We're building a research system for remote keyhole surgery, and I need you to design the half that stands at the patient: a three-arm robot, two arms with forceps and one with the camera, steered by a surgeon at our console over Ethernet. Teaching hospitals will use it in trials, and we'll build two a year. Two people roll it up to the table, so keep it under 320 kg. It gets 950 x 1,300 mm of floor, arms not counted, and must stay below the lamps at 1.9 m. Ports sit 700 to 900 mm above the floor. Each forceps arm must reach a port 850 mm from its own first joint, the camera arm 650 mm.

The tools must not drag on the belly wall where they go in. Around that point I want ±60° one way, 55° the other and 200 mm in and out. Forceps have a 10 mm shaft for standard 10 to 12 mm ports, bend ±50° at the tip, and stand 10 N sideways there while gripping. They come off without tools and can be rinsed through. Each tool mount carries 1.5 kg. The camera is the stereo endoscope we already have: 10 mm tube, 265 mm long, on a 24 mm body. If the power fails nothing may sag, and staff must be able to take the tools out and swing the arms away by hand. Surgeon, assistant and whoever stands at the robot each need a stop button.

It runs from one 100 V wall lead, 1,000 W. Aim for 18 million yen a unit in parts and shop work. We're a small one-off machine shop with two fitters: there's no money for metal moulds, and we can't print anything longer than 350 mm.

---

**What hangs over the patient**

1. *Load cases.* I estimate a forceps arm at 37 kg beyond its first joint, with its centre 0.62 m out when stretched: 37 x 9.81 x 0.62 = 225 N·m. At full depth the tip is 238 mm past the port, so 10 N there asks 2.4 N·m about the port.

**Three arms on one patch of floor**

2. *One column carries all three.* Three separate stands of 60 kg would each need feet about 680 mm wide to hold their arm with twofold safety, and three such feet don't fit 950 x 1,300 mm. Clamping to the table puts that moment on its side rails. One column on feet 770 mm apart is stable: an arm stretched sideways tips with 37 x 0.525 = 19 kg·m, against about 150 x 0.385 = 58 kg·m from column and base.

3. *A steel spine, so that one arm doesn't shake the next.* It is a 160 x 160 x 10 mm tube. One stretched arm bends it with 37 x 9.81 x 0.91 = 330 N·m, which turns the spine's top by 330 x 1.2 / (210 GPa x 22.6e-6 m⁴) = 0.00008 rad, or 0.08 mm at 1 m, before the hand holes are counted. Aluminium would give three times that.

4. *Each arm has its own lift.* Two size 25 rails guide it over 320 mm. A 0.32 N·m motor, 10:1 gearbox and 5 mm screw give 2π x 3.2 / 0.005 = 4.0 kN before losses, rated 2 kN, for about 450 N of arm. A second brake sits on the screw itself, in case coupling or gearbox fails: 2π x 1 / 0.005 = 1,257 N.

**Arms that can be let go without falling**

5. *Upright set-up joints.* A level shoulder axis would have to hold 225 N·m and would drop the arm when released. About upright axes the weight has no leverage. The links give 190 + 370 + 433 = 993 mm for forceps and 190 + 370 + 200 = 760 mm for the camera.

6. *Brakes instead of motors.* The arms are placed once per operation, so the cost aim rules out nine more servo axes. A 2 N·m brake behind a 50:1 gear holds 100 N·m, a 100 N shove at full reach. The arm's moment loads the crossed roller ring like 2 x 225 / 0.066 = 6.8 kN, and its weight adds little, against a rating of 22.3 kN. The same bearing and hub serve eleven joints.

7. *Two trim axes do carry weight.* Boom roll (±30°) and head tilt (15° outward, 8° in under the boom) on the forceps arms are therefore powered and never released. Roll needs about 5 x 9.81 x 0.42 = 21 N·m; the actuator is rated 35.

**A shaft that stays still in the port**

8. *The pivot is built in metal.* Letting software coordinate the arm joints would make the belly wall depend on every encoder. A parallelogram works, but adds the play of its many pins and swings its links among the neighbouring arms. I use an upright yaw spindle and a curved rail of 190 mm radius; spindle line, rail centre and tool shaft meet at the port. Dowels carry that point from hub to slide.

9. *Drives.*
   - Yaw: 0.18 x 43 x 2.5 = 19 N·m before losses, rated 10; the belt limits the peak to 15. With boom and head at their stops the axis leans 33°, so the tool's weight asks 12 x sin 33° = 6.5, and the tip 2.4. Two 6005 bearings carry the spindle.
   - Pitch: 0.028 x 71 x 294/24 = 24 N·m before losses, rated 16. About 4 kg at 0.3 m asks 12, and the tip 2.4.
   - Insertion: 2π x 0.095 / 0.002 = 298 N before losses, rated 150; a 1.5 kg tool weighs 15 N.

**Bend and grip through 10 mm**

10. *Rods, not ropes.* Rope rollers in this shaft could be some 4 mm across, nine times a 0.45 mm rope, where long life asks about twenty. Three 2.5 mm rods work levers of 3 mm. Their motors could push 2π x 0.0036 x 26 / 0.001 = 588 N, so current is limited to keep a rod at 310 N. That shears a 1.5 mm pin at 310 / (2 x 1.77) = 88 MPa. Guides every 71 mm raise the rod's buckling load to about 750 N; unguided over 284 mm it would be 47 N.

11. *Off by hand.* A union nut and three catch screws free the forceps. A flush port lets rinse run down the tube and out at the wrist.

**Power, stops and cables**

12. A 1 kVA isolating transformer feeds 48 V and 24 V supplies. Three stop buttons in series (hood, table cord, console) cut all 24 drives, and the brakes close without current. A battery in the column, and an override switch on each outer link, let staff release a dead arm. One 7 mm cable per arm loops in the column and passes through 13 mm hub bores. Leads to the manipulator hang in open loops.

**Making two a year**

- Spine: sawn tube, welded, then milled; 3 mm of stock on each rail side cleans up the distortion.
- Column skin and doors: 1.5 mm 5052, laser-cut; the sleeves' corners are rolled to 30 mm.
- Small covers: printed PA12. The 550 mm column cap is too long to print, so it is vacuum-formed ABS on a simple male tool, with 3° draft.
- Links, decks and boom: 6061, mostly milled from two sides, so pockets are open and corners rounded.
- Arcs, carriages and gear sectors: 7075 for hard seats and teeth; the sectors are hobbed.
- Yaw spindles and pinions: turned 303; the pinions are then hobbed.
- Jaws, clevis and rods: 420, hardened; the jaws' and clevis's pin holes are wire-cut afterwards.
- Motors, brakes, bearings, rails, screws and the electronics, but for two kinds of small circuit board, are bought.

**Assembly and service**

1. Castors, feet and spine go on the base, then the lifts, then the electrics tray.
2. Posts and side bars follow; the sleeves drop over them, then crown, cap, hood and doors.
3. Joints are built on the bench, links bolted hub to hub, and cables threaded.
4. Heads, arcs and slides are added, then the tools.
5. Each finished arm is hung on its lift and its encoders are zeroed.
6. For service, the tray slides out at the rear and the upper door opens on the lifts.

**Check against the brief**

- Floor: met, about 830 x 1,140 mm with feet and brake pedals.
- Height: met, 1,685 mm at the camera arm's yaw motor with its lift at the top.
- Mass: to be tested. I plan 250 kg; the pieces may add up to nearly 290.
- Reach: met, 993 and 760 mm.
- Port height: met; all three arms cover 655 to 930 mm.
- Belly wall: spared by the geometry; how far play, tolerances and bending shift the pivot has to be calculated and measured.
- Motion at the port: met for a forceps arm with the others swung aside, but the camera misses the 200 mm. How much room three arms at neighbouring ports leave each other has to be worked out. Yaw ±70°, pitch 63° or more, stroke 230 mm, of which the camera spends 153 mm inside the port. Its 265 mm tube must also span the slide's guide, so I ask the buyer: is that deep enough? The price is tight room: with the head tilted 15° in under the boom, the forceps' pitch motor would pass an estimated 2 mm below it and could crush a finger, which needs 25 mm. So the tilt stops at 8° on that side. The motor's rear end, some 240 mm from the tilt axis, then stays 240 x 0.122 = 29 mm further off, and about 30 mm are left free.
- Shaft and endoscope fit: met, with a 10 mm shaft, a 10.3 mm guide for the tube and a 24 mm clamp for the body.
- Tip bend: met, ±60°.
- 10 N at the tip: to be tested. The straight wrist gives 0.55 / 0.043 = 12.8 N. With the jaws at the end of their swing, gripping takes an estimated 0.16 N·m, but the lever shrinks to 26 + 17 x cos 60° = 34.5 mm, which leaves 11 N. In the plane in which the jaws open, 10 N takes 0.17 of a jaw's 0.32 N·m, so about half the grip is lost.
- 1.5 kg per mount: to be tested; the drives have the force.
- Tool-free removal and rinsing: met; nut and catch screws have finger flutes, and the rinse runs from a 4 mm port through 2 mm holes in the guides.
- Power failure: missed at tool roll and tip. They have no brakes, only the friction of their gears, and need spring-applied ones before release, which make the drive longer: which brakes suit motors of 13 and 16 mm, and how much length they add, has to be worked out. Clenched jaws and a bent wrist then come free only once thumb screw, union nut and catch screws are undone and the drive is drawn back off the rods. The model still lacks these brakes. Elsewhere brakes hold, and thumb screws and override free tools and arms; to be tested. The forceps' slide leaves the tip 8 mm past the port, so a person must draw the forceps out. The camera's slide clears by 77 mm.
- Stops: met, with two buttons on the robot and a socket for the console's, without whose plug nothing runs.
- Ethernet: met, by a D-coded M12 socket wired to the column's computer.
- 100 V: met. 1,000 W: to be tested. All 48 V axes at peak together would take 22 x 48 = 1,056 W for moments, and the 24 V side up to 11.2 x 24 = 269 W more, before losses. So the computer must stagger the axes, within limits not yet set.
- Hospital trials: not shown. Electrical safety to IEC 60601-1, drapes and a way to sterilise the forceps are still open and must be settled first.
- Cost: not costed; quotes and shop hours must be added up against the 18 million yen before release. Hand-set joints, one shared joint design, sheet covers and no metal moulds serve it.

design.py (build123d, millimetres) builds the pieces and their assembly, and ends with product, the parts list, where each made piece names the folder of its shop programs. Its other words: bodies: what moves as one, the first standing still; joins: how the copies of a body hold; joints: a tree, each at 0 in the pose drawn; stops: copies that meet at the end of a range; loops: pins that close a linkage; couples: gears, screws, belts and cables; cables: drawn only; order: each copy with the way it comes from, and how far; show: about six seconds of the product at work; yearly: how many are made in a year; spec: the ratings, loads, sizes and flows of such a product; drives: what moves each axis; tools: tool points with their payload. Part 1 of 6:

FILE: design.py
"""Patient-side cart of a three-arm laparoscopic robot: two forceps arms and an endoscope arm on one column.

Each arm: a powered lift, a braked set-up arm that is moved by hand, and a manipulator whose upright yaw spindle
and circular pitch guide keep the tool's shaft aimed at one pivot point.
"""

import functools
import math
import re

from build123d import *


# ---- Column
COLUMN_W, COLUMN_R, SKIN = 300, 30, 1.5
EDGE_BREAK = 0.3  # the chamfer on cut edges that a hand meets
COLUMN_FRONT, COLUMN_BACK, COLUMN_TOP = -280, 270, 1660
CABINET_FRONT, CABINET_BACK = -320, 440
WAIST, STEP_FOOT, STEP_BACK, HOOD_FRONT, HOOD_TOP, CAP_FOOT = 735, 700, -250, 258, 930, 1570
EDGE_R, COVER_WALL = 22, 3
SLOT_W, SLOT_FOOT, SLOT_TOP, STRIP_W, STRIP_LAP = 68, 905, 1390, 46, 12
RAIL_TUBE, RAIL_BEND, RAIL_OUT, RAIL_Z, RAIL_YS = 25, 50, 108, 705, (-205, 105)
PUSH_Y, PUSH_Z, PUSH_L = 392, 842, 125
FLANGE_T, FLANGE_PITCH = 4, 42
INNER_X = COLUMN_W / 2 - SKIN
SLEEVE_SCREWS = {"Lower sleeve": {"front": [(-105, 690), (0, 690), (105, 690), (-105, 655), (105, 655)], "side": []},
                 "Upper sleeve": {"front": [(-47, 890), (47, 890), (-112, 1520), (112, 1520)], "side": [(-230, 930), (0, 1025), (85, 1025), (117, 1025), (232, 1025), (85, 783), (232, 783)]}}
FLANK_SCREWS = [(y, z) for y in (-275, 125) for z in (355, 505)]  # their nuts lie flush, so that the lower sleeve passes over the side bars

# ---- Base, frame and electrics
BASE_Z, BASE_T = 105, 15
FLOOR_Z = BASE_Z + BASE_T
CASTORS = [(x, y) for x in (-280, 280) for y in (-580, 400)]
CASTOR_PITCH, CASTOR_TRAIL, WHEEL_D = 70, 25, 75
FEET = [(x, y) for x in (-385, 385) for y in (-495, 415)]  # screwed down before the arms are swung out
AIR_AT, AIR_SIZE, GRILLE_LAP = (-60, 205), (80, 290), 14
SPINE_Y, SPINE_W, SPINE_WALL, SPINE_R, SPINE_FACE, DATUM_H = -130, 160, 10, 15, 77, 1.5  # 3 of stock cleans up the tube's bow and hollow
WINDOW_L, WINDOW_W, WINDOW_ZS, RAIL_WINDOW_W = 140, 108, range(110, 1300, 175), 64
FOOT_W, FOOT_T, FOOT_PITCH, FOOT_WINDOW = 250, 10, 108, (130, 130, 25)
CROWN_Z, CROWN_T, CROWN_BOLTS = 1550, 10, 100
SPINE_L = CROWN_Z - FLOOR_Z - 2 * FOOT_T
BAR_T, POST_W, POST_YS, POST_TOPS = 10, 25, (-272, PUSH_Y), (725, 885)
POST_X = INNER_X - BAR_T - POST_W / 2
POST_BOLT_ZS = (678, 698)
LOWER_SCREWS = [(y, 680) for y in (-150, 40, 300)]
UPPER_SCREWS = [(y, 750) for y in (-220, 0, 155, 220)]
CROWN_SCREW_YS, STEP_SCREW = (-220, 210), (-266, 710)
CAP_POSTS = [(x, y) for x in (-105, 105) for y in (-230, 220)]
TRAY_T, TRAY_BEND, TRAY_Y0, TRAY_Y1, TRAY_H, TRAY_FOOT, UNIT_FLANGE = 5, 8, 30, 390, 530, 55, 3.5
SKID_L, SKID_W, SKID_T, SKID_SLOT_X, TRAY_BOLT_XS, TRAY_STUD = 180, 30, 10, 78, (25, 45), (372, 205)
SKID_YS, TRAY_Z = (TRAY_Y0 + SKID_W / 2, TRAY_Y1 - SKID_W / 2), FLOOR_Z + SKID_T
TRAY_BOLTS = [(x, y) for x in TRAY_BOLT_XS for y in SKID_YS]
SKID_BOLTS = [(s * SKID_SLOT_X, y) for s in (-1, 1) for y in SKID_YS]
# Units on the tray: width, height, depth; and their side, y and z.
UNIT_SIZES = {"Transformer": (150, 150, 90), "Logic supply": (215, 115, 30), "Motor supply": (215, 115, 30), "Safety contactor": (90, 90, 80), "Computer": (220, 160, 60), "Lift amplifier": (170, 110, 70), "Distributor": (220, 50, 40), "Battery unit": (44, 110, 90)}
UNIT_SPOTS = {"Transformer": (-1, 140, 100), "Logic supply": (-1, 210, 290), "Motor supply": (-1, 210, 460), "Safety contactor": (-1, 320, 100), "Computer": (1, 210, 130), "Lift amplifier": (1, 210, 330), "Distributor": (1, 210, 480), "Battery unit": (1, 346, 335)}
INLET_AT, INLET_PITCH, SOCKET_AT, STOP_AT, EARTH_AT, PLUG_D = (-60, 230), 40, (60, 230), (60, 360), (-104, 412), 18
STOP_SOCKET_AT, STOP_GLAND_AT, TABLE_STOP_AT, TABLE_STOP_SIZE = (60, 470), (60, 170), (480, -640), (85, 58)
DOOR_W, DOOR_LAP, DOORWAYS = 196, 20, {"Lower door": (FLOOR_Z + 22, 680), "Upper door": (965, 1520)}
HAND_HOLE_ZS = (765, 900)
EARTH_STUDS = {"Lower door": (-80, CABINET_BACK + SKIN, 170), "Lower sleeve": (-80, CABINET_BACK, 718), "Upper sleeve": (-80, COLUMN_BACK, 1555)}

# ---- Lift
LIFT_TURNS = {"near": 180, "scope": -90, "far": 0}
LIFT_RANGE = (-280, 40)
LIFT_RAIL_L, LIFT_RAIL_W, LIFT_RAIL_Z, LIFT_RAIL_Y, LIFT_RAIL_PITCH, LIFT_BLOCK_H, LIFT_BLOCK_PITCH = 600, 23, 1170, 55, 60, 40, 35
LIFT_BLOCK_ZS = (1195, 1355)
LIFT_PLATE_Z0, LIFT_PLATE_Z1, LIFT_PLATE_Y, LIFT_PLATE_T = 1150, 1400, 84, 15
LIFT_PLATE_X = SPINE_FACE + LIFT_BLOCK_H
LIFT_SCREW_X, LIFT_SCREW_Z, LIFT_SCREW_L, LIFT_LEAD = SPINE_FACE + 28, 825, 625, 5
NUT_BRACKET_T, NUT_BRACKET_Y, LIFT_NUT_PCD, LIFT_NUT_TURNS = 20, 36, 47, (45, 90, 135, 225, 270, 315)
SUPPORT_PITCH, LIFT_MOTOR_Z, LIFT_MOTOR_PCD = 54, 728, 44
COUPLING_Z, COUPLING_KEY_ZS, COUPLING_BORE, COUPLING_KEY = 18, (7, 28), 12, (4, 12, 2.5)
SCREW_BRAKE_ZS, SCREW_BRAKE_PITCH, SCREW_BRAKE_FOOT = (LIFT_SCREW_L + 24, LIFT_SCREW_L + 56), 66, 9
BUFFER_Y, BUFFER_L, BUFFER_BLOCK_T, BUFFER_BOLT_ZS, OVERRUN = 58, 30, 14, (24, 37), 2
CABLE_POST_AT, CABLE_POST_W, CLIP_ZS, CLIP_EYE = (105, 140), 12, {"post": 1100, "plate": 1163}, (11, 5.5)
LOOP_SIDES = {"near": -1, "scope": 1, "far": 1}
TRUNK_D, TRUNK_SQUEEZE, TRUNK_GROOVE, TRUNK_GUIDE_XS, TRUNK_GUIDE_W, TRUNK_GUIDE_SCREW = 7, 0.3, (15, 8), (146.5, 186), 9.6, (170, 9)

# ---- Set-up arms
SHOULDER_X, SHOULDER_Z, NECK_Z, NECK_X0, NECK_X1, NECK_W, SHOULDER_FOOT = 290, 1368, 1205, 160, 225, 90, 1183
WEB_Y, WEB_T, NECK_BOLT_ZS, SHOULDER_BOLT_XS, SHOULDER_BOLT_Y = 28.5, 9, (1228, 1275, 1322), (173, 212), 14
SHOULDER_COVER_SCREWS, NECK_DOWELS = [(190, 1250), (190, 1300)], [(WEB_Y, 1240), (-WEB_Y, 1310)]
LINK_R, LINK_GAP, LINK_FLOOR, LINK_EDGE = 60, 9, 12, 4
INNER_L, INNER_H, INNER_NOSE, INNER_CORNER, INNER_WALL = 190, 112, 72, 40, 14
INNER_BOLTS = [(x, s * y) for x, y in ((-36, 36), (60, 51), (150, 51), (244, 42)) for s in (-1, 1)]
OUTER_L, OUTER_H, OUTER_WALL, OUTER_EDGE, LID_T = 370, 87, 10, 6, 3
OUTER_RIBS, LID_SCREW_Y, GLAND_AT, OVERRIDE_AT = (120, 250), 36, (337, 41), (295, 37)
SCOPE_L, SCOPE_H, SCOPE_TAIL, SCOPE_WALL, SCOPE_FLOOR = 200, 104, 66, 7, 16
SCOPE_LEDGE, SCOPE_DOWELS = 2, [(-52, 0), (246, 0)]
SCOPE_SCREW_XS, SCOPE_SCREW_Z, SCOPE_CLIP_ZS = (11, 34, 103, 188), -94, range(-78, 0, 22)
SCOPE_DRIVER_X, SCOPE_GLANDS, SCOPE_LEAD_HOLES = 57, [(143, 41), (165, 41)], [(107, 42), (165, 16)]
BELLY_L, BELLY_H, INNER_BELLY_X, SCOPE_BELLY_X = 164, 44, 156, 35
HUMP_L, HUMP_H, HUMP_W, HUMP_SCREW_PITCH, LUG_H = 82, 33, 76, 34, 12
# Shoulder, elbow and swivel angles from the straight arm; the manipulator's heading on the floor and its rise; where the slide's block stands; the pendant's turn.
POSES = {"near": (6, 109, 9.5, -126, 45, 155, 22), "scope": (102, -135, 52.5, -88, 31, 160, 88), "far": (-3, -87, -42, -53, 41, 153, 48)}
SHOULDER_SWING, ELBOW_SWING, SWIVEL_SWING, ROLL_SWING = 105, 140, 125, 30  # past these, handles and motors would strike the links
TILT_RANGE = (-15, 8)  # at +15 the pitch motor would pass 2 under the boom; at +8 about 30 stay free, so that no finger is crushed
PENDANT_X, PENDANT_L, PENDANT_W, PENDANT_H, CRADLE_H = 322, 124, 60, 24, 7

# ---- Set-up joint, the same at shoulder, elbow, swivel and boom roll; z = 0 is the deck's face
DECK_T, RING_BORE, RING_D, RING_W, RING_INNER_PCD, RING_OUTER_PCD = 27, 35, 95, 15, 45, 83
HUB_D, HUB_PILOT, HUB_PCD, HUB_BORE, HUB_L = 94, 34, 76, 13, 90
STOP_R, STOP_D, STOP_HOLE, STOP_SUNK, STOP_LUG_TURN, HUB_PIN_D = 53, 8, 7.98, 11, 13, 5
BRAKE_D, BRAKE_FLANGE, BRAKE_BODY_D, BRAKE_L, BRAKE_BORE, KEY_W, KEY_L = 90, 10, 74, 40, 22, 6, 20
ACTUATOR_L, ACTUATOR_CAP_D = 62, 60
OUTPUT_PCD, OUTPUT_BORE, OUTPUT_SUNK, OUTPUT_PIN_SUNK, HUB_PILOT_H = 26, 18, 2, 6, 4
HUB_TUBE_D = OUTPUT_BORE - 0.1  # it only leads the hub in: the two pins locate it
ENCODER_BORE, ENCODER_L, ENCODER_PITCH, ENCODER_EAR, ENCODER_SET = 18, 14, 56, 2, 18
BOARD_L, BOARD_W, BOARD_T, BOARD_HOLES, BOARD_LIFT = 96, 70, 1.6, (86, 60), 8
BOARD_PLUGS = {"trunk in": (-38, -4), "trunk out": (38, -4), "elbow": (-22, 28), "swivel": (20, 28), "pendant": (18, -29), "override": (37, 17)}

# ---- Wrist block and boom; origin on the swivel axis at the block's top
BLOCK_BACK, BLOCK_FRONT, BLOCK_W, BLOCK_FACE_T, ROLL_Z = -64, 56, 140, 6, -190
WING_T, WING_Y, WING_FRONT, WING_BOLT_XS, WING_BOLT_ZS = 12, 61, 44, (-35, 30), (-100, -180)
BLOCK_COVER_SCREWS, BLOCK_TOP_SCREW = [(18, -10), (15, -85), (15, -98), (15, -183)], (58, -14)
BOOM_X, BOOM_L, BOOM_W, BOOM_SIDE_T, BOOM_ROOT_T = BLOCK_FRONT + LINK_GAP, 433, 110, 10, 12
BOOM_TOP, BOOM_TOP_T, BOOM_CHIN, BOOM_FOOT, TILT_Z = -108, 20, -190, -267, -206
BOOM_IN = BOOM_W / 2 - BOOM_SIDE_T
ROOT_SCREW_ZS, TOP_SCREW_XS, SPACER_SCREW_XS, SPACER_Z = (-136, -193, -251), (231, 249, 424), (264, 280), -181
CRANK_X, CRANK_ARM, CRANK_T, CRANK_STOP_R, CRANK_TAIL_W, TILT_LINK_T, BRAKE_PAD = 150, (22, 36), 9, 40, 16, 6, 6
CRANK_BORE, CRANK_W, CRANK_PIN_D, CRANK_STOP_SUNK, TILT_SEAT = 16, 28, 5, 8, 8
LINK_EYE, LINK_SPIGOT, LINK_SEAT_L = 10, 8, 6
HORN_X0, HORN_X1, HORN_T, GRIP_AT, GRIP_D, GRIP_L = 124, 166, 10, (232, 72), 38, 122
HORN_SCREWS, POST_BOLT_Y = [(x, z) for x in (135, 155) for z in (-45, -61)], 20
CORD_GRIP_X, CORD_GRIP_PITCH, CORD_GRIP_H, GRIPPED_LEADS = -7, 40, 10, [(-13.5, 6), (-6, 6), (1.5, 6), (8, 4), (13.5, 3)]
DRIVER_SIZE, DRIVER_PITCH, DRIVER_SOCKETS, DRIVER_XS, BUTTON_HOLE = (64, 50, 20), 62, 19, (120, 205), (172, 31)

# ---- Yaw drive; z = 0 is the underside of the head or the endoscope link
HEAD_Z, DRUM_D, DRUM_H, HEAD_W, HEAD_TOP, HEAD_FRONT, HEAD_DECK = -284, 110, 40, 82, 122, 44, 104
HEAD_PIVOT = TILT_Z - HEAD_Z
DRUM_BOLTS = [(x, y) for x in (-33, 33) for y in (-35, 35)]
HEAD_FACE_SCREWS, BELT_LID_SCREWS = [(y, z) for y in (-22, 22) for z in (54, 112)], [(-75, -29), (-75, 29)]
YAW_CENTRES, YAW_MOTOR_Z, YAW_MOTOR_PCD, YAW_TEETH, YAW_BELT_DROP = 93, 70, 35, (16, 40), 17.5
YAW_PULLEY_Z, YAW_PULLEY_GRIP, YAW_PULLEY_FACE = 8.5, 16, 18.5
YAW_SWING, YAW_MIDDLES = 70, {"near": -45, "scope": 0, "far": 45}  # further round, a raised slide motor would strike the boom
YAW_BEARING, YAW_BEARING_ZS, YAW_SEAT_H, YAW_KEEPER_PITCH = (25, 47, 12), (2, 25), 37, 54.4
SPINDLE_D, SPINDLE_OUT, SPINDLE_FLANGE, SPINDLE_PIN_R, SPINDLE_PIN_SUNK, SPINDLE_PILOT, SPINDLE_GRIP = 32, 48, 6, 20, 7, 20, 38
FLANGE_SCREW_COUNT = 6
DROP_L, DROP_D, DROP_PCD, DROP_SEAM_ZS, SEAM_W = 225, 42, 31, (-172, -190, -211), 1

# ---- Manipulator; origin at the pivot point, x toward the tool's rear, y toward the arc
ARM_HUB_D, ARM_HUB_Z0, ARM_HUB_Z1 = 48, 172, 222
ARC_BOLT_XS, ARC_BOLT_ZS, ARC_DOWEL_XS, ARC_DOWEL_ZS = (-82, -66), (181, 197, 213), (-86, -62), (189, 205)
ARC_Y, ARC_T, ARC_R0, ARC_R1, ARC_SPAN = 86, 8, 174, 218.5, (16, 120)
ARC_GRIP_Z, YAW_LOOP_Z, PITCH_LOOP_Y, PITCH_LOOP_Z = 180, 115, 147, 280  # a cord grip on a forceps arm's arc parts the leads' slack for yaw from that for pitch
GUIDE_R, GUIDE_H, GUIDE_SPAN, GUIDE_HOLES, GUIDE_PITCH = 190, 18, (19, 102), range(22, 100, 11), (32, 18)
SECTOR_TEETH, SECTOR_T, SECTOR_R0, SECTOR_BOLT_R, SECTOR_SPAN, SECTOR_HOLES = 294, 15, 211.5, 215, (16, 101), range(21, 97, 15)
PITCH_MODULE, PINION_TEETH, PITCH_MOTOR_PCD = 1.5, 24, 20
GUIDE_W, GUIDE_BLOCK, GUIDE_PIN_TURNS, SECTOR_PIN_TURNS = 12, (39, 44), (27.5, 60.5, 93.5), (28, 88)
PITCH_STOP_R, PITCH_STOP_D, PITCH_STOP_H, PITCH_OVERRUN = 203, 10, 12, 1
PITCH_RANGES = {"forceps": (0, 63), "scope": (-7, 60)}  # all that the curved rail and the hub allow
PINION_R = PITCH_MODULE * (SECTOR_TEETH + PINION_TEETH) / 2
CARRIAGE_Y, CARRIAGE_T, MOUNT_H, MOUNT_BOLTS = 62, 6, 22, [(27, -9), (27, 9)]
# How far guide block and pinion lie above the shaft's line, in degrees; the motor mount's turn; the slide rail's height over the shaft; the belt case's lean.
CARRIAGES = {"forceps": (27, 20, 0, -12, 35), "scope": (34, 37, -90, 44, 0)}
SLIDE_X0, SLIDE_L, SLIDE_Z0, SLIDE_Z1, SLIDE_DEEP, SLIDE_FLOOR, SLIDE_WALL = 100, 340, -13.5, 36.5, 25, 5, 3
SLIDE_MID = SLIDE_X0 + SLIDE_L / 2
SLIDE_BOLTS, SLIDE_DOWELS = [(x, z) for x in (-125, -15) for z in (10, 28)], [(-112, 19), (-28, 19)]
SLIDE_RAIL_L, SLIDE_RAIL_PITCH, SLIDE_BLOCK_PITCH = 300, 20, (16, 15)
SLIDE_SCREW_Y, SLIDE_SCREW_Z, SLIDE_LEAD, SLIDE_NUT_PCD, SLIDE_NUT_TURNS = 47, 19, 2, 21, (30, 150, 210, 330)
END_T, END_PITCH, STROKE_FROM, STROKE = 16, 23, 152, 230
SADDLE_Y, SADDLE_LUG, SLIDE_CENTRES, SLIDE_MOTOR_PCD, BELT_CASE_H, SLIDE_SET_Z = 40.5, (21, 33), 45, 32, 24, 10.7
PITCH_MOTOR_L, SLIDE_MOTOR_L, MOTOR_PLUG_L, CAMERA_LEAD_D, TIE_DROP = 112, 68, 10, 5, 110
PITCH_MOTOR_D, MOTOR_TIE_ZS = 25, (62, 82)
PITCH_PLUG_Z, PITCH_PLUG_TOP = 49, PITCH_MOTOR_D / 2 + MOTOR_PLUG_L
BELT_LID_HOLES = [(x, y) for x in (24, 60) for y in (-18.5, 18.5)]
SCOPE_D, SCOPE_BODY_D, SCOPE_TUBE_L, SCOPE_BODY_L, SCOPE_CLAMP_AT = 10, 24, 265, 80, 40

# ---- Forceps drive; origin on the shaft at the roll housing's front, z toward the rear
DRIVE_AHEAD, ROLL_BEARING, ROLL_HOUSING_L, ROLL_TEETH, ROLL_MODULE, ROLL_GEAR_Z, ROLL_GEAR_T = 35, (30, 42, 7), 26, (40, 104), 0.5, 31, 6
ROLL_LIP, ROLL_PRELOAD = 2, 0.1
ROLL_SPACER_L = ROLL_HOUSING_L - ROLL_LIP - 2 * ROLL_BEARING[2]
ROLL_CENTRES, ROLL_MOTOR_PITCH, ROLL_KEEPER_PITCH, TOOL_SWING = sum(ROLL_TEETH) * ROLL_MODULE / 2, 12, 46.6, 170
DRIVE_POST_L, DRIVE_POST_D, DRIVE_POST_AT, DRIVE_PLATE_D, DRIVE_PLATE_T, DRIVE_CAP_L = 80, 5, (7.2, 7), 52, 8, 56
DRIVE_PLATE_Z = ROLL_GEAR_Z + ROLL_GEAR_T + DRIVE_POST_L
NOSE_Z, NOSE_BORE, NOSE_THREAD, NOSE_PIN_R, NOSE_PIN_OUT = -16, 14, 24, 9.2, 11
ROLL_KEEPER_TURN, ROLL_STOPS = 15, {"spindle": (0, 22.5), "housing": (0, -24)}  # the stop pins meet just past the roll's range
SHOE_T, SHOE_IN, SHOE_SEAT, SHOE_HOLE, SHOE_PINS, SHOE_SCREW = 10, 27, 37.5, 5.02, [(21.5, -18), (4, -31)], (19, -30)
PROBE_SIZE, PROBE_NOSE, PROBE_SCREW, PROBE_TURN = (17, 8, 5), 16, 28.5, -12
SENSOR_LEVER, ROD_CENTRES, ROD_MOTOR_PITCH, ROD_LEAD = 10, 15, 9.5, 1
MOTOR_EARS, MOTOR_FLANGE_T, ROD_MOTOR_L = [(-3.2, -7.6), (-3.2, 7.6)], 2, 66
ROD_NUT_Z, ROD_THREAD, ROD_LOCK_Z = -16, 27, DRIVE_PLATE_T + 10
CARRIER_L, CARRIER_W, CARRIER_BEAM, GAUGE_Z, SOCKET_Z, ROD_SEAT = 26, 4, (4, 7.5), -9, -16, -18
CATCH_AHEAD, CATCH_PIN_L, CATCH_BOSS, CATCH_RELIEF, CATCH_L, CATCH_KNOB = 4, 7.5, (0, 6, 7), (2.2, 1.2), 23.5, (9, 4)
CATCH_SEAT = SENSOR_LEVER + CARRIER_W / 2 - CATCH_BOSS[0]
TIP_LEVER = 3
# Each rod: where it lies in the shaft, the way from it to its screw, and from the screw to its motor.
RODS = {"wrist": ((0, TIP_LEVER), 90, -18), "jaw": ((-TIP_LEVER, 0), 220, 102), "grip": ((TIP_LEVER, 0), 320, 222)}
AMPLIFIER_D, AMPLIFIER_PITCH, AMPLIFIER_LIFT, CAP_SCREW_TURN, LEAD_BUSH_D = 48, 38, 12, 70, 9
AMPLIFIER_CHANNELS, AMPLIFIER_PLUG_Y = {"jaw": -10, "wrist": 0, "grip": 10}, 14

# ---- Forceps; origin on the wrist axis, z toward the tip
SHAFT_D, SHAFT_WALL, WRIST_AHEAD, TUBE_PLAY, TUBE_END = 10, 0.5, 312, 0.1, -6
ROD_D, ROD_STUD, STUD_RELIEF, ROD_GUIDES, GUIDE_T, GUIDE_PLAY = 2.5, 4, (1.4, 1.2), 3, 4, 0.3
WRIST_GAP, LUG_BACK, LUG_PLUG, LUG_SLIT, LUG_WINDOW, CLEVIS_SLIT, CLEVIS_FLOOR = 5, -22, 3, -11.5, -3.4, 10.5, 15
FORK_D, FORK_L, FORK_NOSE, FORK_THROAT, FORK_PLAY = 3, 8.5, 1.4, 1.6, 0.02
TIP_T, TIP_LINK_T, TIP_LINK_L, CROSS_LINK_L, TIP_LINK_W, TIP_WAIST, TIP_PLAY, SLIT_W = 1, 0.9, 6, 16, 2.7, 1.6, 0.02, 1.1
TIP_PIN_D, HINGE_PIN_D, PIN_PLAY, PIN_TIGHT, HINGE_R, CHEEK_PLAY = 1.5, 2, 0.01, 0.01, 1.8, 0.05
JAW_Z, JAW_L, TIP_SWING, TOOTH_PITCH, TOOTH_DEEP = 26, 17, 60, 2.5, 0.1
JAW_LEAF_T, JAW_ROOT, JAW_LAP, JAW_BACK = 0.75, 2.3, 4.8, 2.8
SLIDER_HEAD, SLIDER_NECK_D, BRIDGE_T, BRIDGE_FRONT, CLEVIS_HORN = 2.6, 2.8, 1.8, 0.6, 21
LEVER_AHEAD = 0.8  # each crank pin stands ahead of its hinge, so that it keeps its leverage at both ends of the swing
SLIDER_L = JAW_Z + LEVER_AHEAD - TIP_LINK_L - CROSS_LINK_L / 2
TUBE_L = WRIST_AHEAD + LUG_BACK + TUBE_END
FLUSH_Z, SEAL_Z, SEAL_D, SEAL_T, SEAL_BITE, SEAL_PLATE_T = -2, 6, 11, 3, 0.5, 4
FLUSH_D, FLUSH_FLAT, FLUSH_CAP, RINSE_D, RINSE_Y = 4, 5.4, (6, 0.9), 2, -2.5

# ---- Standard sizes
PITCH = {1.6: 0.35, 2: 0.4, 3: 0.5, 4: 0.7, 5: 0.8, 6: 1, 8: 1.25, 10: 1.5, 12: 1.75, 16: 2}
CLEAR = {1.6: 1.8, 2: 2.4, 3: 3.4, 4: 4.5, 5: 5.5, 6: 6.6, 8: 9, 10: 11, 12: 13.5}
SINK = {1.6: 3.5, 3: 6.5, 4: 8.2, 5: 9.5, 6: 11, 8: 15}
CAP_HEADS = {1.6: (3, 1.5), 2: (3.8, 1.5), 3: (5.5, 2.5), 4: (7, 3), 5: (8.5, 4), 6: (10, 5), 8: (13, 6), 10: (16, 8), 12: (18, 10)}
BUTTON_HEADS = {3: (5.7, 1.65, 2), 4: (7.6, 2.2, 2.5), 5: (9.5, 2.75, 3), 6: (10.5, 3.3, 4)}
COUNTERSUNK_HEADS = {2: (4.48, 1.3)}
COUNTERSINKS = {2: (2.6, 4.5)}  # the hole, and the mouth of its 90 degree cone
LOCK_NUTS = {3: (5.5, 2.4, 4), 4: (7, 3.2, 5)}
BEARINGS = {"3x8": (3, 8, 3), "696": (6, 15, 5), "6000": (10, 26, 8), "6005": YAW_BEARING, "6806": ROLL_BEARING}
SEATS = {code: d + (-0.01 if 10 < d < 20 else 0.02) for code, (_, d, _) in BEARINGS.items()}  # the large and the miniature outer rings slip into H7 seats with retaining compound
JOURNALS = {code: bore + 0.006 for code, (bore, _, _) in BEARINGS.items()}  # k5
DIAMOND_PINS = {"3x10": (3, 10, 4), "3x16": (3, 16, 8), "4x12": (4, 12, 5), "4x14": (4, 14, 6), "5x12": (5, 12, 6), "5x16": (5, 16, 7), "5x24": (5, 24, 14)}  # diameter, length, and the head's length
DOWEL_SEATS = {d: d - PIN_TIGHT for d in (2, 3, 5)}  # reamed under size, for an m6 dowel that stands free in one piece
DIAMOND_TIGHT = 0.012  # a p6 shank in a reamed H7 hole
DIAMOND_PLAY, DIAMOND_LAND, DIAMOND_WAIST = 0.04, 0.2, 0.7  # the head's lands and waist, as shares of the diameter: it bears 0.1 of error in the holes' distance
BACKLASH, CLINCH_HOLE, BELT_SET = 0.05, 4.2, 1.5  # belt motors shift by BELT_SET in their holes, to tension the belt
X, Y, Z = Vector(1, 0, 0), Vector(0, 1, 0), Vector(0, 0, 1)
CUT = Mode.SUBTRACT


# ======================================================================== Features


def polar(r, turn):
    return r * math.cos(math.radians(turn)), r * math.sin(math.radians(turn))


def ring(pcd, count, start=0, x=0, y=0):
    return [(x + u, y + v) for u, v in (polar(pcd / 2, start + k * 360 / count) for k in range(count))]


def grid(dx, dy, x=0, y=0):
    return [(x + u * dx / 2, y + v * dy / 2) for u in (-1, 1) for v in (-1, 1)]


def row(length, pitch):
    count = int((length - 10) // pitch) + 1
    return [(k - (count - 1) / 2) * pitch for k in range(count)]


def on_x(x, spots):
    return [(x, u, v) for u, v in spots]


def on_y(y, spots):
    return [(u, y, v) for u, v in spots]


def on_z(z, spots):
    return [(u, v, z) for u, v in spots]


def facing(point, way, x_dir=None):
    """The place at a point whose z axis points the given way."""
    way = Vector(way)
    return Location(Plane(point, x_dir or (X if abs(way.Z) > 0.9 else Z), way))


def outline(*corners):
    """A polygon of corners (x, y) or (x, y, radius)."""
    points, ends = [Vector(*c[:2]) for c in corners], []
    for k, (corner, point) in enumerate(zip(corners, points)):
        back, ahead = (points[k - 1] - point).normalized(), (points[(k + 1) % len(points)] - point).normalized()
        r, half = corner[2] if len(corner) > 2 else 0, math.radians(back.get_angle(ahead)) / 2
        run = r / math.tan(half)
        ends.append((point + back * run, point + (back + ahead).normalized() * (r / math.sin(half) - r) if r else None, point + ahead * run))
    edges = []
    for (start, middle, end), (following, _, _) in zip(ends, ends[1:] + ends[:1]):
        if middle is not None:
            edges.append(Edge.make_three_point_arc(start, middle, end))
        if (following - end).length > 1e-6:
            edges.append(Edge.make_line(end, following))
    face = Face(Wire(edges))
    return face if face.normal_at().Z > 0 else -face


def rect(x0, x1, y0, y1, r=0):
    return outline((x0, y0, r), (x1, y0, r), (x1, y1, r), (x0, y1, r))


def pad(length, width, r=0, x=0, y=0):
    return rect(x - length / 2, x + length / 2, y - width / 2, y + width / 2, r)


def twin(*corners):
    """An outline that is symmetric about the x axis, from its upper half."""
    return outline(*corners, *[(c[0], -c[1], *c[2:]) for c in reversed(corners)])


def disc(d, x=0, y=0):
    return Face(Wire.make_circle(d / 2, Plane((x, y, 0))))


def hexagon(flats):
    return outline(*ring(flats / math.cos(math.pi / 6), 6))


def sector(r0, r1, start, end):
    arcs = [Edge.make_three_point_arc(*[polar(r, turn) for turn in (start, (start + end) / 2, end)]) for r in (r0, r1)]
    return Face(Wire([*arcs, *[Edge.make_line(polar(r0, turn), polar(r1, turn)) for turn in (start, end)]]))


def gear(module, teeth, which=None):
    """An involute spur gear, 20 degrees, with a gap on the x axis; or the slice that holds the teeth named."""
    pitch_r = module * teeth / 2
    base_r, root_r, tip_r = pitch_r * math.cos(math.radians(20)), pitch_r - 1.25 * module, pitch_r + module

    def involute(r):
        angle = math.acos(min(base_r / r, 1))
        return math.tan(angle) - angle

    radii = [root_r, tip_r] if teeth > 200 else [root_r, pitch_r - 0.6 * module, pitch_r, pitch_r + 0.5 * module, tip_r] if teeth < 60 else [root_r, pitch_r, tip_r]
    flank = [(r, math.degrees((math.pi * module / 2 - BACKLASH) / (2 * pitch_r) + involute(pitch_r) - involute(r))) for r in radii]
    tooth = [(r, -half) for r, half in flank] + flank[::-1]
    return outline(*[polar(r, (k + 0.5) * 360 / teeth + half) for k in which or range(teeth) for r, half in tooth], *([(0, 0)] if which else []))


def slab(sketch, z0, z1, mode=Mode.ADD):
    extrude(Plane.XY.offset(z0) * sketch, z1 - z0, dir=Z, mode=mode)


def slab_x(sketch, x0, x1, mode=Mode.ADD):
    """Extrudes a sketch in (y, z) along x."""
    extrude(Plane.YZ.offset(x0) * sketch, x1 - x0, dir=X, mode=mode)


def slab_y(sketch, y0, y1, mode=Mode.ADD):
    """Extrudes a sketch in (x, z) along y."""
    extrude(Plane.XZ.offset(-y0) * sketch, y1 - y0, dir=Y, mode=mode)


def turned(*corners, mode=Mode.ADD, at=(0, 0, 0), way=Z):
    """Revolves corners (diameter, z) or (diameter, z, chamfer)."""
    points, profile = [Vector(c[0] / 2, c[1]) for c in corners], []
    for k, (corner, point) in enumerate(zip(corners, points)):
        profile += [point + (points[n % len(points)] - point).normalized() * corner[2] for n in (k - 1, k + 1)] if len(corner) > 2 else [point]
    place = facing(at, way)
    revolve(place * (Plane.XZ * outline(*[(p.X, p.Y) for p in profile])), Axis(at, way), mode=mode)


def rounded(part, way, r):
    """Rounds the rim of the outermost face that way."""
    fillet(part.faces().sort_by(Axis((0, 0, 0), way))[-1].outer_wire().edges(), r)


def drill(points, way, d, depth):
    """Holes from a face that looks the given way."""
    with Locations(*[facing(p, way) for p in points]):
        Cylinder(d / 2, depth, align=(Align.CENTER, Align.CENTER, Align.MAX), mode=CUT)


def tap(points, way, m, depth):
    """Blind tapped holes; the tap drill goes two pitches deeper."""
    drill(points, way, m, depth)
    drill(points, way, m - PITCH[m], depth + 2 * PITCH[m])


def sink(points, way, m, depth, head):
    """Counterbored clearance holes."""
    drill(points, way, CLEAR[m], depth)
    drill(points, way, SINK[m], head)


def seat(point, way, d, depth, lead=0.5):
    """A bore with a lead-in chamfer."""
    turned((0, 0), (d + 2 * lead, 0), (d, -lead), (d, -depth), (0, -depth), mode=CUT, at=point, way=way)


def countersink(point, way, m, depth):
    """A clearance hole that takes an ISO 10642 head flush."""
    hole, mouth = COUNTERSINKS[m]
    seat(point, way, hole, depth, (mouth - hole) / 2)


def keyway(d, z, length=KEY_L):
    """DIN 6885 seat for a 6 mm key, on the +x side of a shaft along z."""
    slab_x(pad(KEY_W, length, KEY_W / 2, y=z), d / 2 - 3.5, d / 2, CUT)


def coupling_keyway(z):
    """DIN 6885 seat for a 4 mm key."""
    width, length, depth = COUPLING_KEY
    slab_x(pad(width, length, width / 2, y=z), COUPLING_BORE / 2 - depth, COUPLING_BORE / 2, CUT)


def stop_spots(swing, x=0):
    return [ring(2 * STOP_R, 1, 180 + s * (swing + STOP_LUG_TURN), x)[0] for s in (-1, 1)]


HUB_DOWEL = polar(HUB_PCD / 2, 30)
FLANGE_SCREWS = ring(2 * SPINDLE_PIN_R, FLANGE_SCREW_COUNT, 30)
OUTPUT_DOWELS = ring(OUTPUT_PCD, 2)
OUTPUT_BOLTS = [spot for k, spot in enumerate(ring(OUTPUT_PCD, 10)) if k % 5]


def deck_seat(x=0):
    """Bearing seat, brake holes and stop lug of a set-up joint, in a deck whose face is z = 0."""
    seat((x, 0, 0), Z, RING_D, RING_W)
    drill([(x, 0, 0)], Z, 73, RING_W + 2)
    drill([(x, 0, 0)], Z, 40, DECK_T)
    drill(on_z(-RING_W, ring(RING_OUTER_PCD, 8, 22.5, x) + ring(RING_OUTER_PCD, 8, 0, x)), Z, 4, DECK_T - RING_W)
    lug = Pos(x, 0) * sector(STOP_R - 2, STOP_R + STOP_D / 2, 183 - STOP_LUG_TURN, 177 + STOP_LUG_TURN)
    slab(lug - [disc(STOP_D + 0.02, *spot) for spot in stop_spots(0, x)], 0, LINK_GAP - 2)  # its hollow ends take the link's pins


def hub_pad(swing, x=0):
    """Pilot, bolt circle, and holes for the diamond pin and the stop pins of a joint hub under a floor whose underside is z = 0."""
    seat((x, 0, 0), -Z, HUB_PILOT, LINK_FLOOR)
    drill(on_z(0, ring(HUB_PCD, 6, 0, x)), -Z, CLEAR[6], LINK_FLOOR)
    drill(on_z(0, stop_spots(swing, x)), -Z, STOP_HOLE, STOP_SUNK)
    drill([(x + HUB_DOWEL[0], HUB_DOWEL[1], 0)], -Z, HUB_PIN_D, 8)


def hump_lugs(x, z, way):
    """Two tapped ribs that carry a hump cover."""
    for s in (-1, 1):
        y = s * (HUMP_W / 2 - COVER_WALL)
        slab(pad(HUMP_SCREW_PITCH + 12, 6, 0, x, y - s * 3), z, z + way * LUG_H)
        drill([(x + u, y, z + way * LUG_H / 2) for u, _ in ring(HUMP_SCREW_PITCH, 2)], Y * s, 3, 6)


# ======================================================================== Base and column

FOOT_BOLTS = [(u * FOOT_PITCH, v * FOOT_PITCH) for u in (-1, 0, 1) for v in (-1, 0, 1) if u or v]
GRILLE_SCREWS = grid(AIR_SIZE[0] + GRILLE_LAP, AIR_SIZE[1] + GRILLE_LAP, *AIR_AT)
RAIL_BOLTS = [(y, RAIL_Z + s * FLANGE_PITCH / 2) for y in RAIL_YS for s in (-1, 1)]
PUSH_BOLTS = [(PUSH_Y, PUSH_Z + s * FLANGE_PITCH / 2) for s in (-1, 1)]
STRIP_SCREW_ZS = (SLOT_FOOT - STRIP_LAP, SLOT_TOP + STRIP_LAP)
LIFT_RAIL_BOLTS = [(s * LIFT_RAIL_Y, LIFT_RAIL_Z + z) for s in (-1, 1) for z in row(LIFT_RAIL_L, LIFT_RAIL_PITCH)]
LIFT_BLOCK_BOLTS = [spot for s in (-1, 1) for z in LIFT_BLOCK_ZS for spot in grid(LIFT_BLOCK_PITCH, LIFT_BLOCK_PITCH, s * LIFT_RAIL_Y, z)]
FIXED_BOLTS = grid(SUPPORT_PITCH, 15, 0, LIFT_SCREW_Z - 14.5)
FLOATING_BOLTS = ring(SUPPORT_PITCH, 2, 0, 0, LIFT_SCREW_Z + LIFT_SCREW_L + 11)
MOTOR_BRACKET_BOLTS = grid(SUPPORT_PITCH, 20, 0, LIFT_MOTOR_Z + 34)
SCREW_BRAKE_BOLTS = ring(SCREW_BRAKE_PITCH, 2, 0, 0, LIFT_SCREW_Z + sum(SCREW_BRAKE_ZS) / 2)
BUFFER_ZS = {-1: LIFT_PLATE_Z0 + LIFT_RANGE[0] - OVERRUN - BUFFER_L, 1: LIFT_PLATE_Z1 + LIFT_RANGE[1] + OVERRUN + BUFFER_L}
BUFFER_BOLTS = [(BUFFER_Y, face + s * z) for s, face in BUFFER_ZS.items() for z in BUFFER_BOLT_ZS]
CABLE_POSTS = [Vector(CABLE_POST_AT[0], LOOP_SIDES[arm] * CABLE_POST_AT[1]).rotate(Axis.Z, turn) + Y * SPINE_Y for arm, turn in LIFT_TURNS.items()]
NECK_BOLTS = [(s * WEB_Y, z) for s in (-1, 1) for z in NECK_BOLT_ZS]
LIFT_NUT_BOLTS = [polar(LIFT_NUT_PCD / 2, turn) for turn in LIFT_NUT_TURNS]


def unit_holes(name):
    width, height, _ = UNIT_SIZES[name]
    return grid(width + 14, height - 24)


def tray_holes(name):
    _, y, z = UNIT_SPOTS[name]
    return [(y + u, z + v) for u, v in unit_holes(name)]


def make_base_plate():
    half = [(130, -330, 40), (225, -440, 60), (225, -635, 25), (335, -635, 25), (420, -490, 40), (160, -170, 80), (160, 315, 50), (410, 375, 30), (410, 455, 30)]
    with BuildPart() as plate:
        slab(outline(*half, *[(-x, y, r) for x, y, r in reversed(half)]), 0, BASE_T)
        slab(pad(*AIR_SIZE, 20, *AIR_AT), 0, BASE_T, CUT)  # air inlet under the supplies
        slab(pad(*FOOT_WINDOW, 0, SPINE_Y), 0, BASE_T, CUT)  # the spine's foot has the same window
        drill(on_z(BASE_T, GRILLE_SCREWS), Z, 4, BASE_T)
        drill(on_z(BASE_T, SKID_BOLTS), Z, 6, BASE_T)
        drill(on_z(BASE_T, [(x, SPINE_Y + y) for x, y in FOOT_BOLTS]), Z, 12, BASE_T)
        drill(on_z(BASE_T, FEET), Z, 16, BASE_T)
        drill(on_z(BASE_T, [EARTH_AT]), Z, 5, BASE_T)
        drill(on_z(BASE_T, [spot for x, y in CASTORS for spot in grid(CASTOR_PITCH, CASTOR_PITCH, x, y)]), Z, 8, BASE_T)
        drill([(s * POST_X, y, BASE_T) for s in (-1, 1) for y in POST_YS], Z, CLEAR[10], BASE_T)
    return plate.part


def make_air_grille():
    (width, length), (x, y) = AIR_SIZE, AIR_AT
    with BuildPart() as grille:
        slab(pad(width + 2 * GRILLE_LAP, length + 2 * GRILLE_LAP, 5, x, y), -SKIN, 0)
        for along in row(length, 12):
            slab(pad(width, 6, 3, x, y + along), -SKIN, 0, CUT)
        drill(on_z(0, GRILLE_SCREWS), Z, CLEAR[4], SKIN)
    return grille.part


def make_spine():
    drop, edge = FLOOR_Z + FOOT_T, LIFT_RAIL_Y - LIFT_RAIL_W / 2
    with BuildPart() as spine:
        slab(pad(SPINE_W, SPINE_W, SPINE_R), 0, SPINE_L)
        slab(pad(SPINE_W - 2 * SPINE_WALL, SPINE_W - 2 * SPINE_WALL, SPINE_R - SPINE_WALL), 0, SPINE_L, CUT)
        for turn in LIFT_TURNS.values():
            slab(Rot(0, 0, turn) * rect(SPINE_FACE, SPINE_W, -SPINE_W, SPINE_W), LIFT_MOTOR_Z - 235 - drop, CROWN_Z - 28 - drop, CUT)  # rail seat, milled after welding
            slab(Rot(0, 0, turn) * rect(SPINE_FACE, SPINE_FACE + DATUM_H, edge - 7, edge), LIFT_RAIL_Z - 270 - drop, LIFT_RAIL_Z + 270 - drop)  # the master rail lies against this edge
            spots = LIFT_RAIL_BOLTS + FIXED_BOLTS + FLOATING_BOLTS + MOTOR_BRACKET_BOLTS + SCREW_BRAKE_BOLTS + BUFFER_BOLTS
            drill([Vector(SPINE_FACE, y, z - drop).rotate(Axis.Z, turn) for y, z in spots], X.rotate(Axis.Z, turn), 6, SPINE_WALL)
        for turn in (90, *LIFT_TURNS.values()):  # hand holes, which leave the lifts' seats whole
            widths = [WINDOW_W] * 7 if turn == 90 else [WINDOW_W] * 3 + [0] + [RAIL_WINDOW_W] * 3
            for width, z in zip(widths, WINDOW_ZS):
                if width:
                    extrude(Rot(0, 0, turn) * (Plane.YZ * pad(width, WINDOW_L, 20, y=z)), SPINE_W, dir=X.rotate(Axis.Z, turn), mode=CUT)
    return spine.part


def make_spine_foot():
    with BuildPart() as foot:
        slab(pad(FOOT_W, FOOT_W, 15), 0, FOOT_T)
        slab(pad(*FOOT_WINDOW), 0, FOOT_T, CUT)
        drill(on_z(FOOT_T, FOOT_BOLTS), Z, CLEAR[12], FOOT_T)
    return foot.part


def make_spine_cap():
    with BuildPart() as cap:
        slab(pad(SPINE_W + 14, SPINE_W + 14, 15), 0, FOOT_T)
        slab(disc(100), 0, FOOT_T, CUT)
        drill(on_z(FOOT_T, grid(CROWN_BOLTS, CROWN_BOLTS)), Z, 8, FOOT_T)
    return cap.part


def make_crown_plate():
    with BuildPart() as plate:
        slab(rect(-INNER_X, INNER_X, COLUMN_FRONT + 35, COLUMN_BACK - 35, 6), 0, CROWN_T)
        for window in (rect(-120, 120, 28, 195, 20), rect(-85, 85, -55, 8, 20), disc(100, 0, SPINE_Y), *[pad(55, 130, 20, s * 95, SPINE_Y - 10) for s in (-1, 1)]):
            slab(window, 0, CROWN_T, CUT)
        drill(CABLE_POSTS, -Z, CLEAR[5], CROWN_T)
        drill(on_z(CROWN_T, grid(CROWN_BOLTS, CROWN_BOLTS, 0, SPINE_Y)), Z, CLEAR[8], CROWN_T)
        drill(on_z(CROWN_T, CAP_POSTS), Z, 5, CROWN_T)
        for s in (-1, 1):
            tap([(s * INNER_X, y, CROWN_T / 2) for y in CROWN_SCREW_YS], X * s, 4, 10)
    return plate.part


def post(top, tapped=()):
    with BuildPart() as bar:
        slab(pad(POST_W, POST_W), 0, top - FLOOR_Z)
        tap([(0, 0, 0)], -Z, 10, 24)
        drill([(POST_W / 2, 0, z - FLOOR_Z) for z in POST_BOLT_ZS], X, CLEAR[5], POST_W)
        for _, z in tapped:
            drill([(POST_W / 2, 0, z - FLOOR_Z)], X, 5, POST_W)
    return bar.part


def make_front_post():
    return post(POST_TOPS[0])


def make_rear_post():
    return post(POST_TOPS[1], PUSH_BOLTS)


def make_side_bar():
    front, back = POST_YS[0] - 14, POST_YS[1] + 14
    with BuildPart() as bar:
        slab_x(outline((front, 666, 4), (back, 666, 4), (back, 732, 4), (238, 732, 5), (238, 762, 4), (-240, 762, 4), (-240, 718, 5), (front, 718, 4)), -BAR_T / 2, BAR_T / 2)
        for window in (rect(-180, 80, 695, 736, 15), rect(130, 365, 692, 716, 12)):
            slab_x(window, -BAR_T / 2, BAR_T / 2, CUT)
        drill(on_x(BAR_T / 2, LOWER_SCREWS + UPPER_SCREWS + [STEP_SCREW]), X, 4, BAR_T)
        drill(on_x(BAR_T / 2, RAIL_BOLTS + [(y, z) for y in POST_YS for z in POST_BOLT_ZS]), X, 5, BAR_T)
    return bar.part


def plan(front, back, inset=0):
    return rect(inset - COLUMN_W / 2, COLUMN_W / 2 - inset, front + inset, back - inset, COLUMN_R - inset)


def door_screws(name):
    foot, top = DOORWAYS[name]
    return [(s * (DOOR_W + DOOR_LAP) / 2, z) for s in (-1, 1) for z in (foot, (foot + top) / 2, top)]


def door(name, back):
    foot, top = DOORWAYS[name]
    slab_y(rect(-DOOR_W / 2 - DOOR_LAP, DOOR_W / 2 + DOOR_LAP, foot - DOOR_LAP, top + DOOR_LAP, 6), back, back + SKIN)
    drill(on_y(back, door_screws(name)), -Y, CLEAR[3] + 0.4, SKIN)


def doorway(name, back, sill):
    slab_y(rect(-DOOR_W / 2, DOOR_W / 2, sill, DOORWAYS[name][1], 10), back - SKIN, back, CUT)
    drill(on_y(back, door_screws(name)), Y, CLINCH_HOLE, SKIN)


def break_edges(sleeve):
    """Chamfers the rims and windows of a sleeve's outer skin; screw heads cover its holes."""
    middle = sleeve.part.bounding_box().center()
    skin = [face for face in sleeve.faces() if face.area > SKIN * face.outer_wire().length and face.normal_at().dot(face.center() - middle) > 0]
    edges = [edge for face in skin for edge in face.edges() if not edge.is_closed]
    chamfer([edge for edge in edges if sum(map(edge.is_same, edges)) == 1], EDGE_BREAK)


def sleeve_screws(name):
    """The small screws in a sleeve's front and flanks: (points, the way that they face)."""
    spots, front = SLEEVE_SCREWS[name], CABINET_FRONT if name == "Lower sleeve" else COLUMN_FRONT
    return [(on_y(front, spots["front"]), -Y), *[(on_x(s * COLUMN_W / 2, spots["side"]), X * s) for s in (-1, 1) if spots["side"]]]


def make_lower_door():
    with BuildPart() as panel:
        door("Lower door", CABINET_BACK)
        slab_y(pad(28, 48, 2, *INLET_AT), CABINET_BACK, CABINET_BACK + SKIN, CUT)  # IEC 60320 C14 inlet with switch
        drill(on_y(CABINET_BACK, ring(INLET_PITCH, 2, 0, *INLET_AT)), -Y, CLEAR[3], SKIN)
        drill(on_y(CABINET_BACK, [SOCKET_AT, STOP_SOCKET_AT]), -Y, 16.4, SKIN)  # M12 sockets for the console's data and its stop button
        drill(on_y(CABINET_BACK, [STOP_GLAND_AT]), -Y, 12.4, SKIN)  # M12 x 1.5 gland for the table stop's cord
        drill([EARTH_STUDS["Lower door"]], Y, CLEAR[4], SKIN)
    return panel.part


def make_upper_door():
    with BuildPart() as panel:
        door("Upper door", COLUMN_BACK)
        for s in (-1, 1):
            for z in range(1420, 1515, 14):  # air outlets
                slab_y(pad(80, 6, 3, s * 48, z), COLUMN_BACK, COLUMN_BACK + SKIN, CUT)
    return panel.part

def make_lower_sleeve():
    with BuildPart() as sleeve:
        slab(plan(CABINET_FRONT, CABINET_BACK), FLOOR_Z, WAIST)
        slab(plan(CABINET_FRONT, CABINET_BACK, SKIN), FLOOR_Z, WAIST, CUT)
        slab(rect(-COLUMN_W, COLUMN_W, CABINET_FRONT - 1, STEP_BACK), STEP_FOOT, WAIST, CUT)
        for s in (-1, 1):
            drill(on_x(s * COLUMN_W / 2, LOWER_SCREWS), X * s, CLEAR[4], SKIN)
            drill(on_x(s * COLUMN_W / 2, FLANK_SCREWS), X * s, CLINCH_HOLE, SKIN)
            drill(on_x(s * COLUMN_W / 2, RAIL_BOLTS), X * s, CLEAR[5], SKIN)
        doorway("Lower door", CABINET_BACK, 0)  # the tray slides out here
        drill([EARTH_STUDS["Lower sleeve"]], Y, CLEAR[4], SKIN)
        for points, way in sleeve_screws("Lower sleeve"):
            drill(points, way, CLINCH_HOLE, SKIN)
        break_edges(sleeve)
    return sleeve.part


def make_upper_sleeve():
    with BuildPart() as sleeve:
        slab(plan(COLUMN_FRONT, COLUMN_BACK), WAIST + 1, CAP_FOOT)
        slab(plan(COLUMN_FRONT, COLUMN_BACK, SKIN), WAIST, CAP_FOOT, CUT)
        slab_x(rect(SPINE_Y - SLOT_W / 2, SPINE_Y + SLOT_W / 2, SLOT_FOOT, SLOT_TOP, 3), -COLUMN_W, COLUMN_W, CUT)
        slab_y(rect(-SLOT_W / 2, SLOT_W / 2, SLOT_FOOT, SLOT_TOP, 3), COLUMN_FRONT, SPINE_Y, CUT)
        drill([(0, COLUMN_FRONT, z) for z in STRIP_SCREW_ZS], -Y, CLEAR[3], SKIN)
        spots = UPPER_SCREWS + [(y, CROWN_Z + CROWN_T / 2) for y in CROWN_SCREW_YS]
        for s in (-1, 1):
            drill(on_x(s * COLUMN_W / 2, spots), X * s, CLEAR[4], SKIN)
            drill([(s * COLUMN_W / 2, SPINE_Y, z) for z in STRIP_SCREW_ZS], X * s, CLEAR[3], SKIN)
        doorway("Upper door", COLUMN_BACK, DOORWAYS["Upper door"][0])  # to the lifts and cable loops
        slab_y(rect(-DOOR_W / 2, DOOR_W / 2, *HAND_HOLE_ZS, 10), COLUMN_BACK - SKIN, COLUMN_BACK, CUT)  # under the hood, to the lifts' couplings
        drill([EARTH_STUDS["Upper sleeve"]], Y, CLEAR[4], SKIN)
        for points, way in sleeve_screws("Upper sleeve"):
            drill(points, way, CLINCH_HOLE, SKIN)
        break_edges(sleeve)
    return sleeve.part


def make_slot_strip():
    with BuildPart() as strip:
        slab_x(rect(-STRIP_W / 2, STRIP_W / 2, SLOT_FOOT - 2 * STRIP_LAP, SLOT_TOP + 2 * STRIP_LAP, 3), -3, 0)
        drill([(0, 0, z) for z in STRIP_SCREW_ZS], X, 3, 3)
    return strip.part


def crowned(sketch, z0, z1, r, taper=0):
    """A solid with a rounded upper edge."""
    with BuildPart() as solid:
        extrude(Plane.XY.offset(z0) * sketch, z1 - z0, taper=taper)
        rounded(solid, Z, r)
    return solid.part


def cap_body(inset, below=0):
    return crowned(plan(COLUMN_FRONT, COLUMN_BACK, inset - below * math.tan(math.radians(3))), -below, COLUMN_TOP - CAP_FOOT - 1 - inset, EDGE_R - inset, taper=3)


def make_column_cap():  # 3 degrees of draft
    with BuildPart() as cap:
        add(cap_body(0))
        add(cap_body(COVER_WALL, 1), mode=CUT)
        drill(on_z(COLUMN_TOP - CAP_FOOT, CAP_POSTS), Z, CLEAR[5], 2 * COVER_WALL)
    return cap.part


def make_step_cover():
    with BuildPart() as step:
        for inset, mode in ((0, Mode.ADD), (SKIN, CUT)):
            with BuildPart(mode=mode) as nose:
                slab_x(outline((CABINET_FRONT + inset, STEP_FOOT + 0.5), (STEP_BACK - 0.5, STEP_FOOT + 0.5), (STEP_BACK - 0.5, WAIST - inset), (CABINET_FRONT + inset, WAIST - inset, COLUMN_R - inset)), inset - COLUMN_W / 2, COLUMN_W / 2 - inset)
                slab(rect(-COLUMN_W, COLUMN_W, CABINET_FRONT, CABINET_FRONT + COLUMN_R), STEP_FOOT, WAIST, CUT)
                add(step_roll(inset))
        slab(plan(COLUMN_FRONT, COLUMN_BACK, 6), STEP_FOOT, WAIST, CUT)
        for s in (-1, 1):
            drill(on_x(s * COLUMN_W / 2, [STEP_SCREW]), X * s, CLEAR[4], SKIN)
    return step.part


def step_roll(inset):
    """The step's rounded front edge with its two ball corners."""
    r, x, y, z = COLUMN_R - inset, COLUMN_W / 2 - COLUMN_R, CABINET_FRONT + COLUMN_R, WAIST - COLUMN_R
    quarter = outline((0, STEP_FOOT + 0.5), (r, STEP_FOOT + 0.5), (r, z + r, r - 2), (0, z + r))
    with BuildPart() as roll:
        extrude(Plane((x, y, 0), -Y, -X) * quarter, 2 * x, dir=-X)
        revolve(Plane((x, y, 0), -Y, -X) * quarter, Axis((x, y, 0), Z), 90)
        revolve(Plane((-x, y, 0), -X, Y) * quarter, Axis((-x, y, 0), Z), 90)
    return roll.part


def make_rear_hood():
    with BuildPart() as hood:
        add(crowned(plan(0, CABINET_BACK), WAIST + 1, HOOD_TOP, EDGE_R + 4))
        add(crowned(plan(0, CABINET_BACK, COVER_WALL), WAIST, HOOD_TOP - COVER_WALL, EDGE_R + 4 - COVER_WALL), mode=CUT)
        slab(rect(-COLUMN_W, COLUMN_W, -1, HOOD_FRONT), WAIST, HOOD_TOP, CUT)
        slab(plan(0, COLUMN_BACK, -1), WAIST, HOOD_TOP, CUT)
        for s in (-1, 1):
            slab_x(pad(POST_W, FLANGE_PITCH + 20, 4, PUSH_Y, PUSH_Z), s * (POST_X + POST_W / 2), s * (COLUMN_W / 2 - 1))
            drill(on_x(s * COLUMN_W / 2, PUSH_BOLTS), X * s, CLEAR[5], 20)
        drill(on_z(HOOD_TOP, [STOP_AT]), Z, 22.5, COVER_WALL)  # IEC 60947 22 mm hole for the stop button
    return hood.part


def make_handrail():
    span, out = RAIL_YS[1] - RAIL_YS[0], RAIL_OUT - FLANGE_T
    with BuildPart() as rail:
        with BuildLine():
            FilletPolyline((0, -span / 2), (out, -span / 2), (out, span / 2), (0, span / 2), radius=RAIL_BEND)
        with BuildSketch(Plane((0, -span / 2, 0), z_dir=X)):
            Circle(RAIL_TUBE / 2)
            Circle(RAIL_TUBE / 2 - 2, mode=CUT)
        sweep()
    return rail.part


def make_rail_flange():
    with BuildPart() as flange:
        slab(pad(FLANGE_PITCH + 14, 32, 15), 0, FLANGE_T)
        drill(on_z(FLANGE_T, ring(FLANGE_PITCH, 2) + [(0, 0)]), Z, CLEAR[5], FLANGE_T)
    return flange.part


def make_push_grip():
    with BuildPart() as grip:
        turned((0, 0), (RAIL_TUBE, 0, 0.5), (RAIL_TUBE, PUSH_L, 3), (0, PUSH_L))
    return grip.part


def make_electrics_tray():
    t = TRAY_T
    with BuildPart() as tray:
        slab_y(outline((-t / 2, 0, TRAY_BEND + t), (TRAY_FOOT, 0), (TRAY_FOOT, t), (t / 2, t, TRAY_BEND), (t / 2, TRAY_H), (-t / 2, TRAY_H)), TRAY_Y0, TRAY_Y1)
        drill(on_z(t, TRAY_BOLTS), Z, CLEAR[5], t)
        drill(on_x(t / 2, [TRAY_STUD]), X, CLEAR[4], t)
        drill(on_x(t / 2, [spot for name in UNIT_SPOTS for spot in tray_holes(name)]), X, 4, t)
    return tray.part


def make_tray_skid():
    """The tray stands on two of these. The front one slides under its screws, so that only the rear pair comes out."""
    with BuildPart() as skid:
        slab(pad(SKID_L, SKID_W, 3), 0, SKID_T)
        for s in (-1, 1):
            slab(pad(7, SKID_W + 7, 3.5, s * SKID_SLOT_X, -SKID_W / 2), 0, SKID_T, CUT)
        drill([(x, 0, SKID_T) for x in TRAY_BOLT_XS], Z, 5, SKID_T)
    return skid.part


# ======================================================================== Lift


def make_lift_plate():
    z0, z1, w, t = LIFT_PLATE_Z0, LIFT_PLATE_Z1, LIFT_PLATE_Y, LIFT_PLATE_T
    with BuildPart() as plate:
        slab_x(outline((-w, z0, 6), (-20, z0), (-20, z0 + 28, 9), (20, z0 + 28, 9), (20, z0), (w, z0, 6), (w, z1, 6), (-w, z1, 6)), 0, t)
        sink(on_x(t, LIFT_BLOCK_BOLTS), X, 6, t, 9)
        drill(on_x(t, NECK_BOLTS), X, 5, t)
        drill(on_x(t, NECK_DOWELS), X, HUB_PIN_D, 8)
        for s in (-1, 1):
            tap([(t / 2, s * w, CLIP_ZS["plate"])], Y * s, 4, 9)
            slab_x(pad(w, TRUNK_GROOVE[0], 6, s * (WEB_Y - WEB_T / 2 + w / 2), NECK_Z + 0.5 - TRUNK_GROOVE[0] / 2), t - TRUNK_GROOVE[1], t, CUT)  # the trunk ends its bend in here, before it meets the slot
            slab_x(pad(32, 94, 12, s * 58, (z0 + z1) / 2), 0, t, CUT)
        slab_x(pad(32, 156, 12, 0, z1 - 100), 0, t, CUT)
        tap([(t / 2, s * NUT_BRACKET_Y, z0) for s in (-1, 1)], -Z, 5, 12)
    return plate.part


def make_nut_bracket():
    back = LIFT_PLATE_X - LIFT_SCREW_X
    with BuildPart() as bracket:
        slab(rect(-24, back + LIFT_PLATE_T + 2, -42, 42, 5), 0, NUT_BRACKET_T)
        seat((0, 0, 0), -Z, 36.2, NUT_BRACKET_T)
        drill(on_z(0, LIFT_NUT_BOLTS), -Z, 6, NUT_BRACKET_T)
        drill([(back + LIFT_PLATE_T / 2, s * NUT_BRACKET_Y, 0) for s in (-1, 1)], -Z, CLEAR[5], NUT_BRACKET_T)
    return bracket.part


def make_lift_motor_bracket():
    back = SPINE_FACE - LIFT_SCREW_X
    with BuildPart() as bracket:
        slab(rect(back, 28, -36, 36), 0, 12)
        slab(rect(back, back + 8, -36, 36), 12, 54)
        seat((0, 0, 0), -Z, 32, 12)
        drill(on_z(0, ring(LIFT_MOTOR_PCD, 4, 45)), -Z, CLEAR[4], 12)
        drill([(back + 8, y, z - LIFT_MOTOR_Z) for y, z in MOTOR_BRACKET_BOLTS], X, CLEAR[6], 8)
    return bracket.part
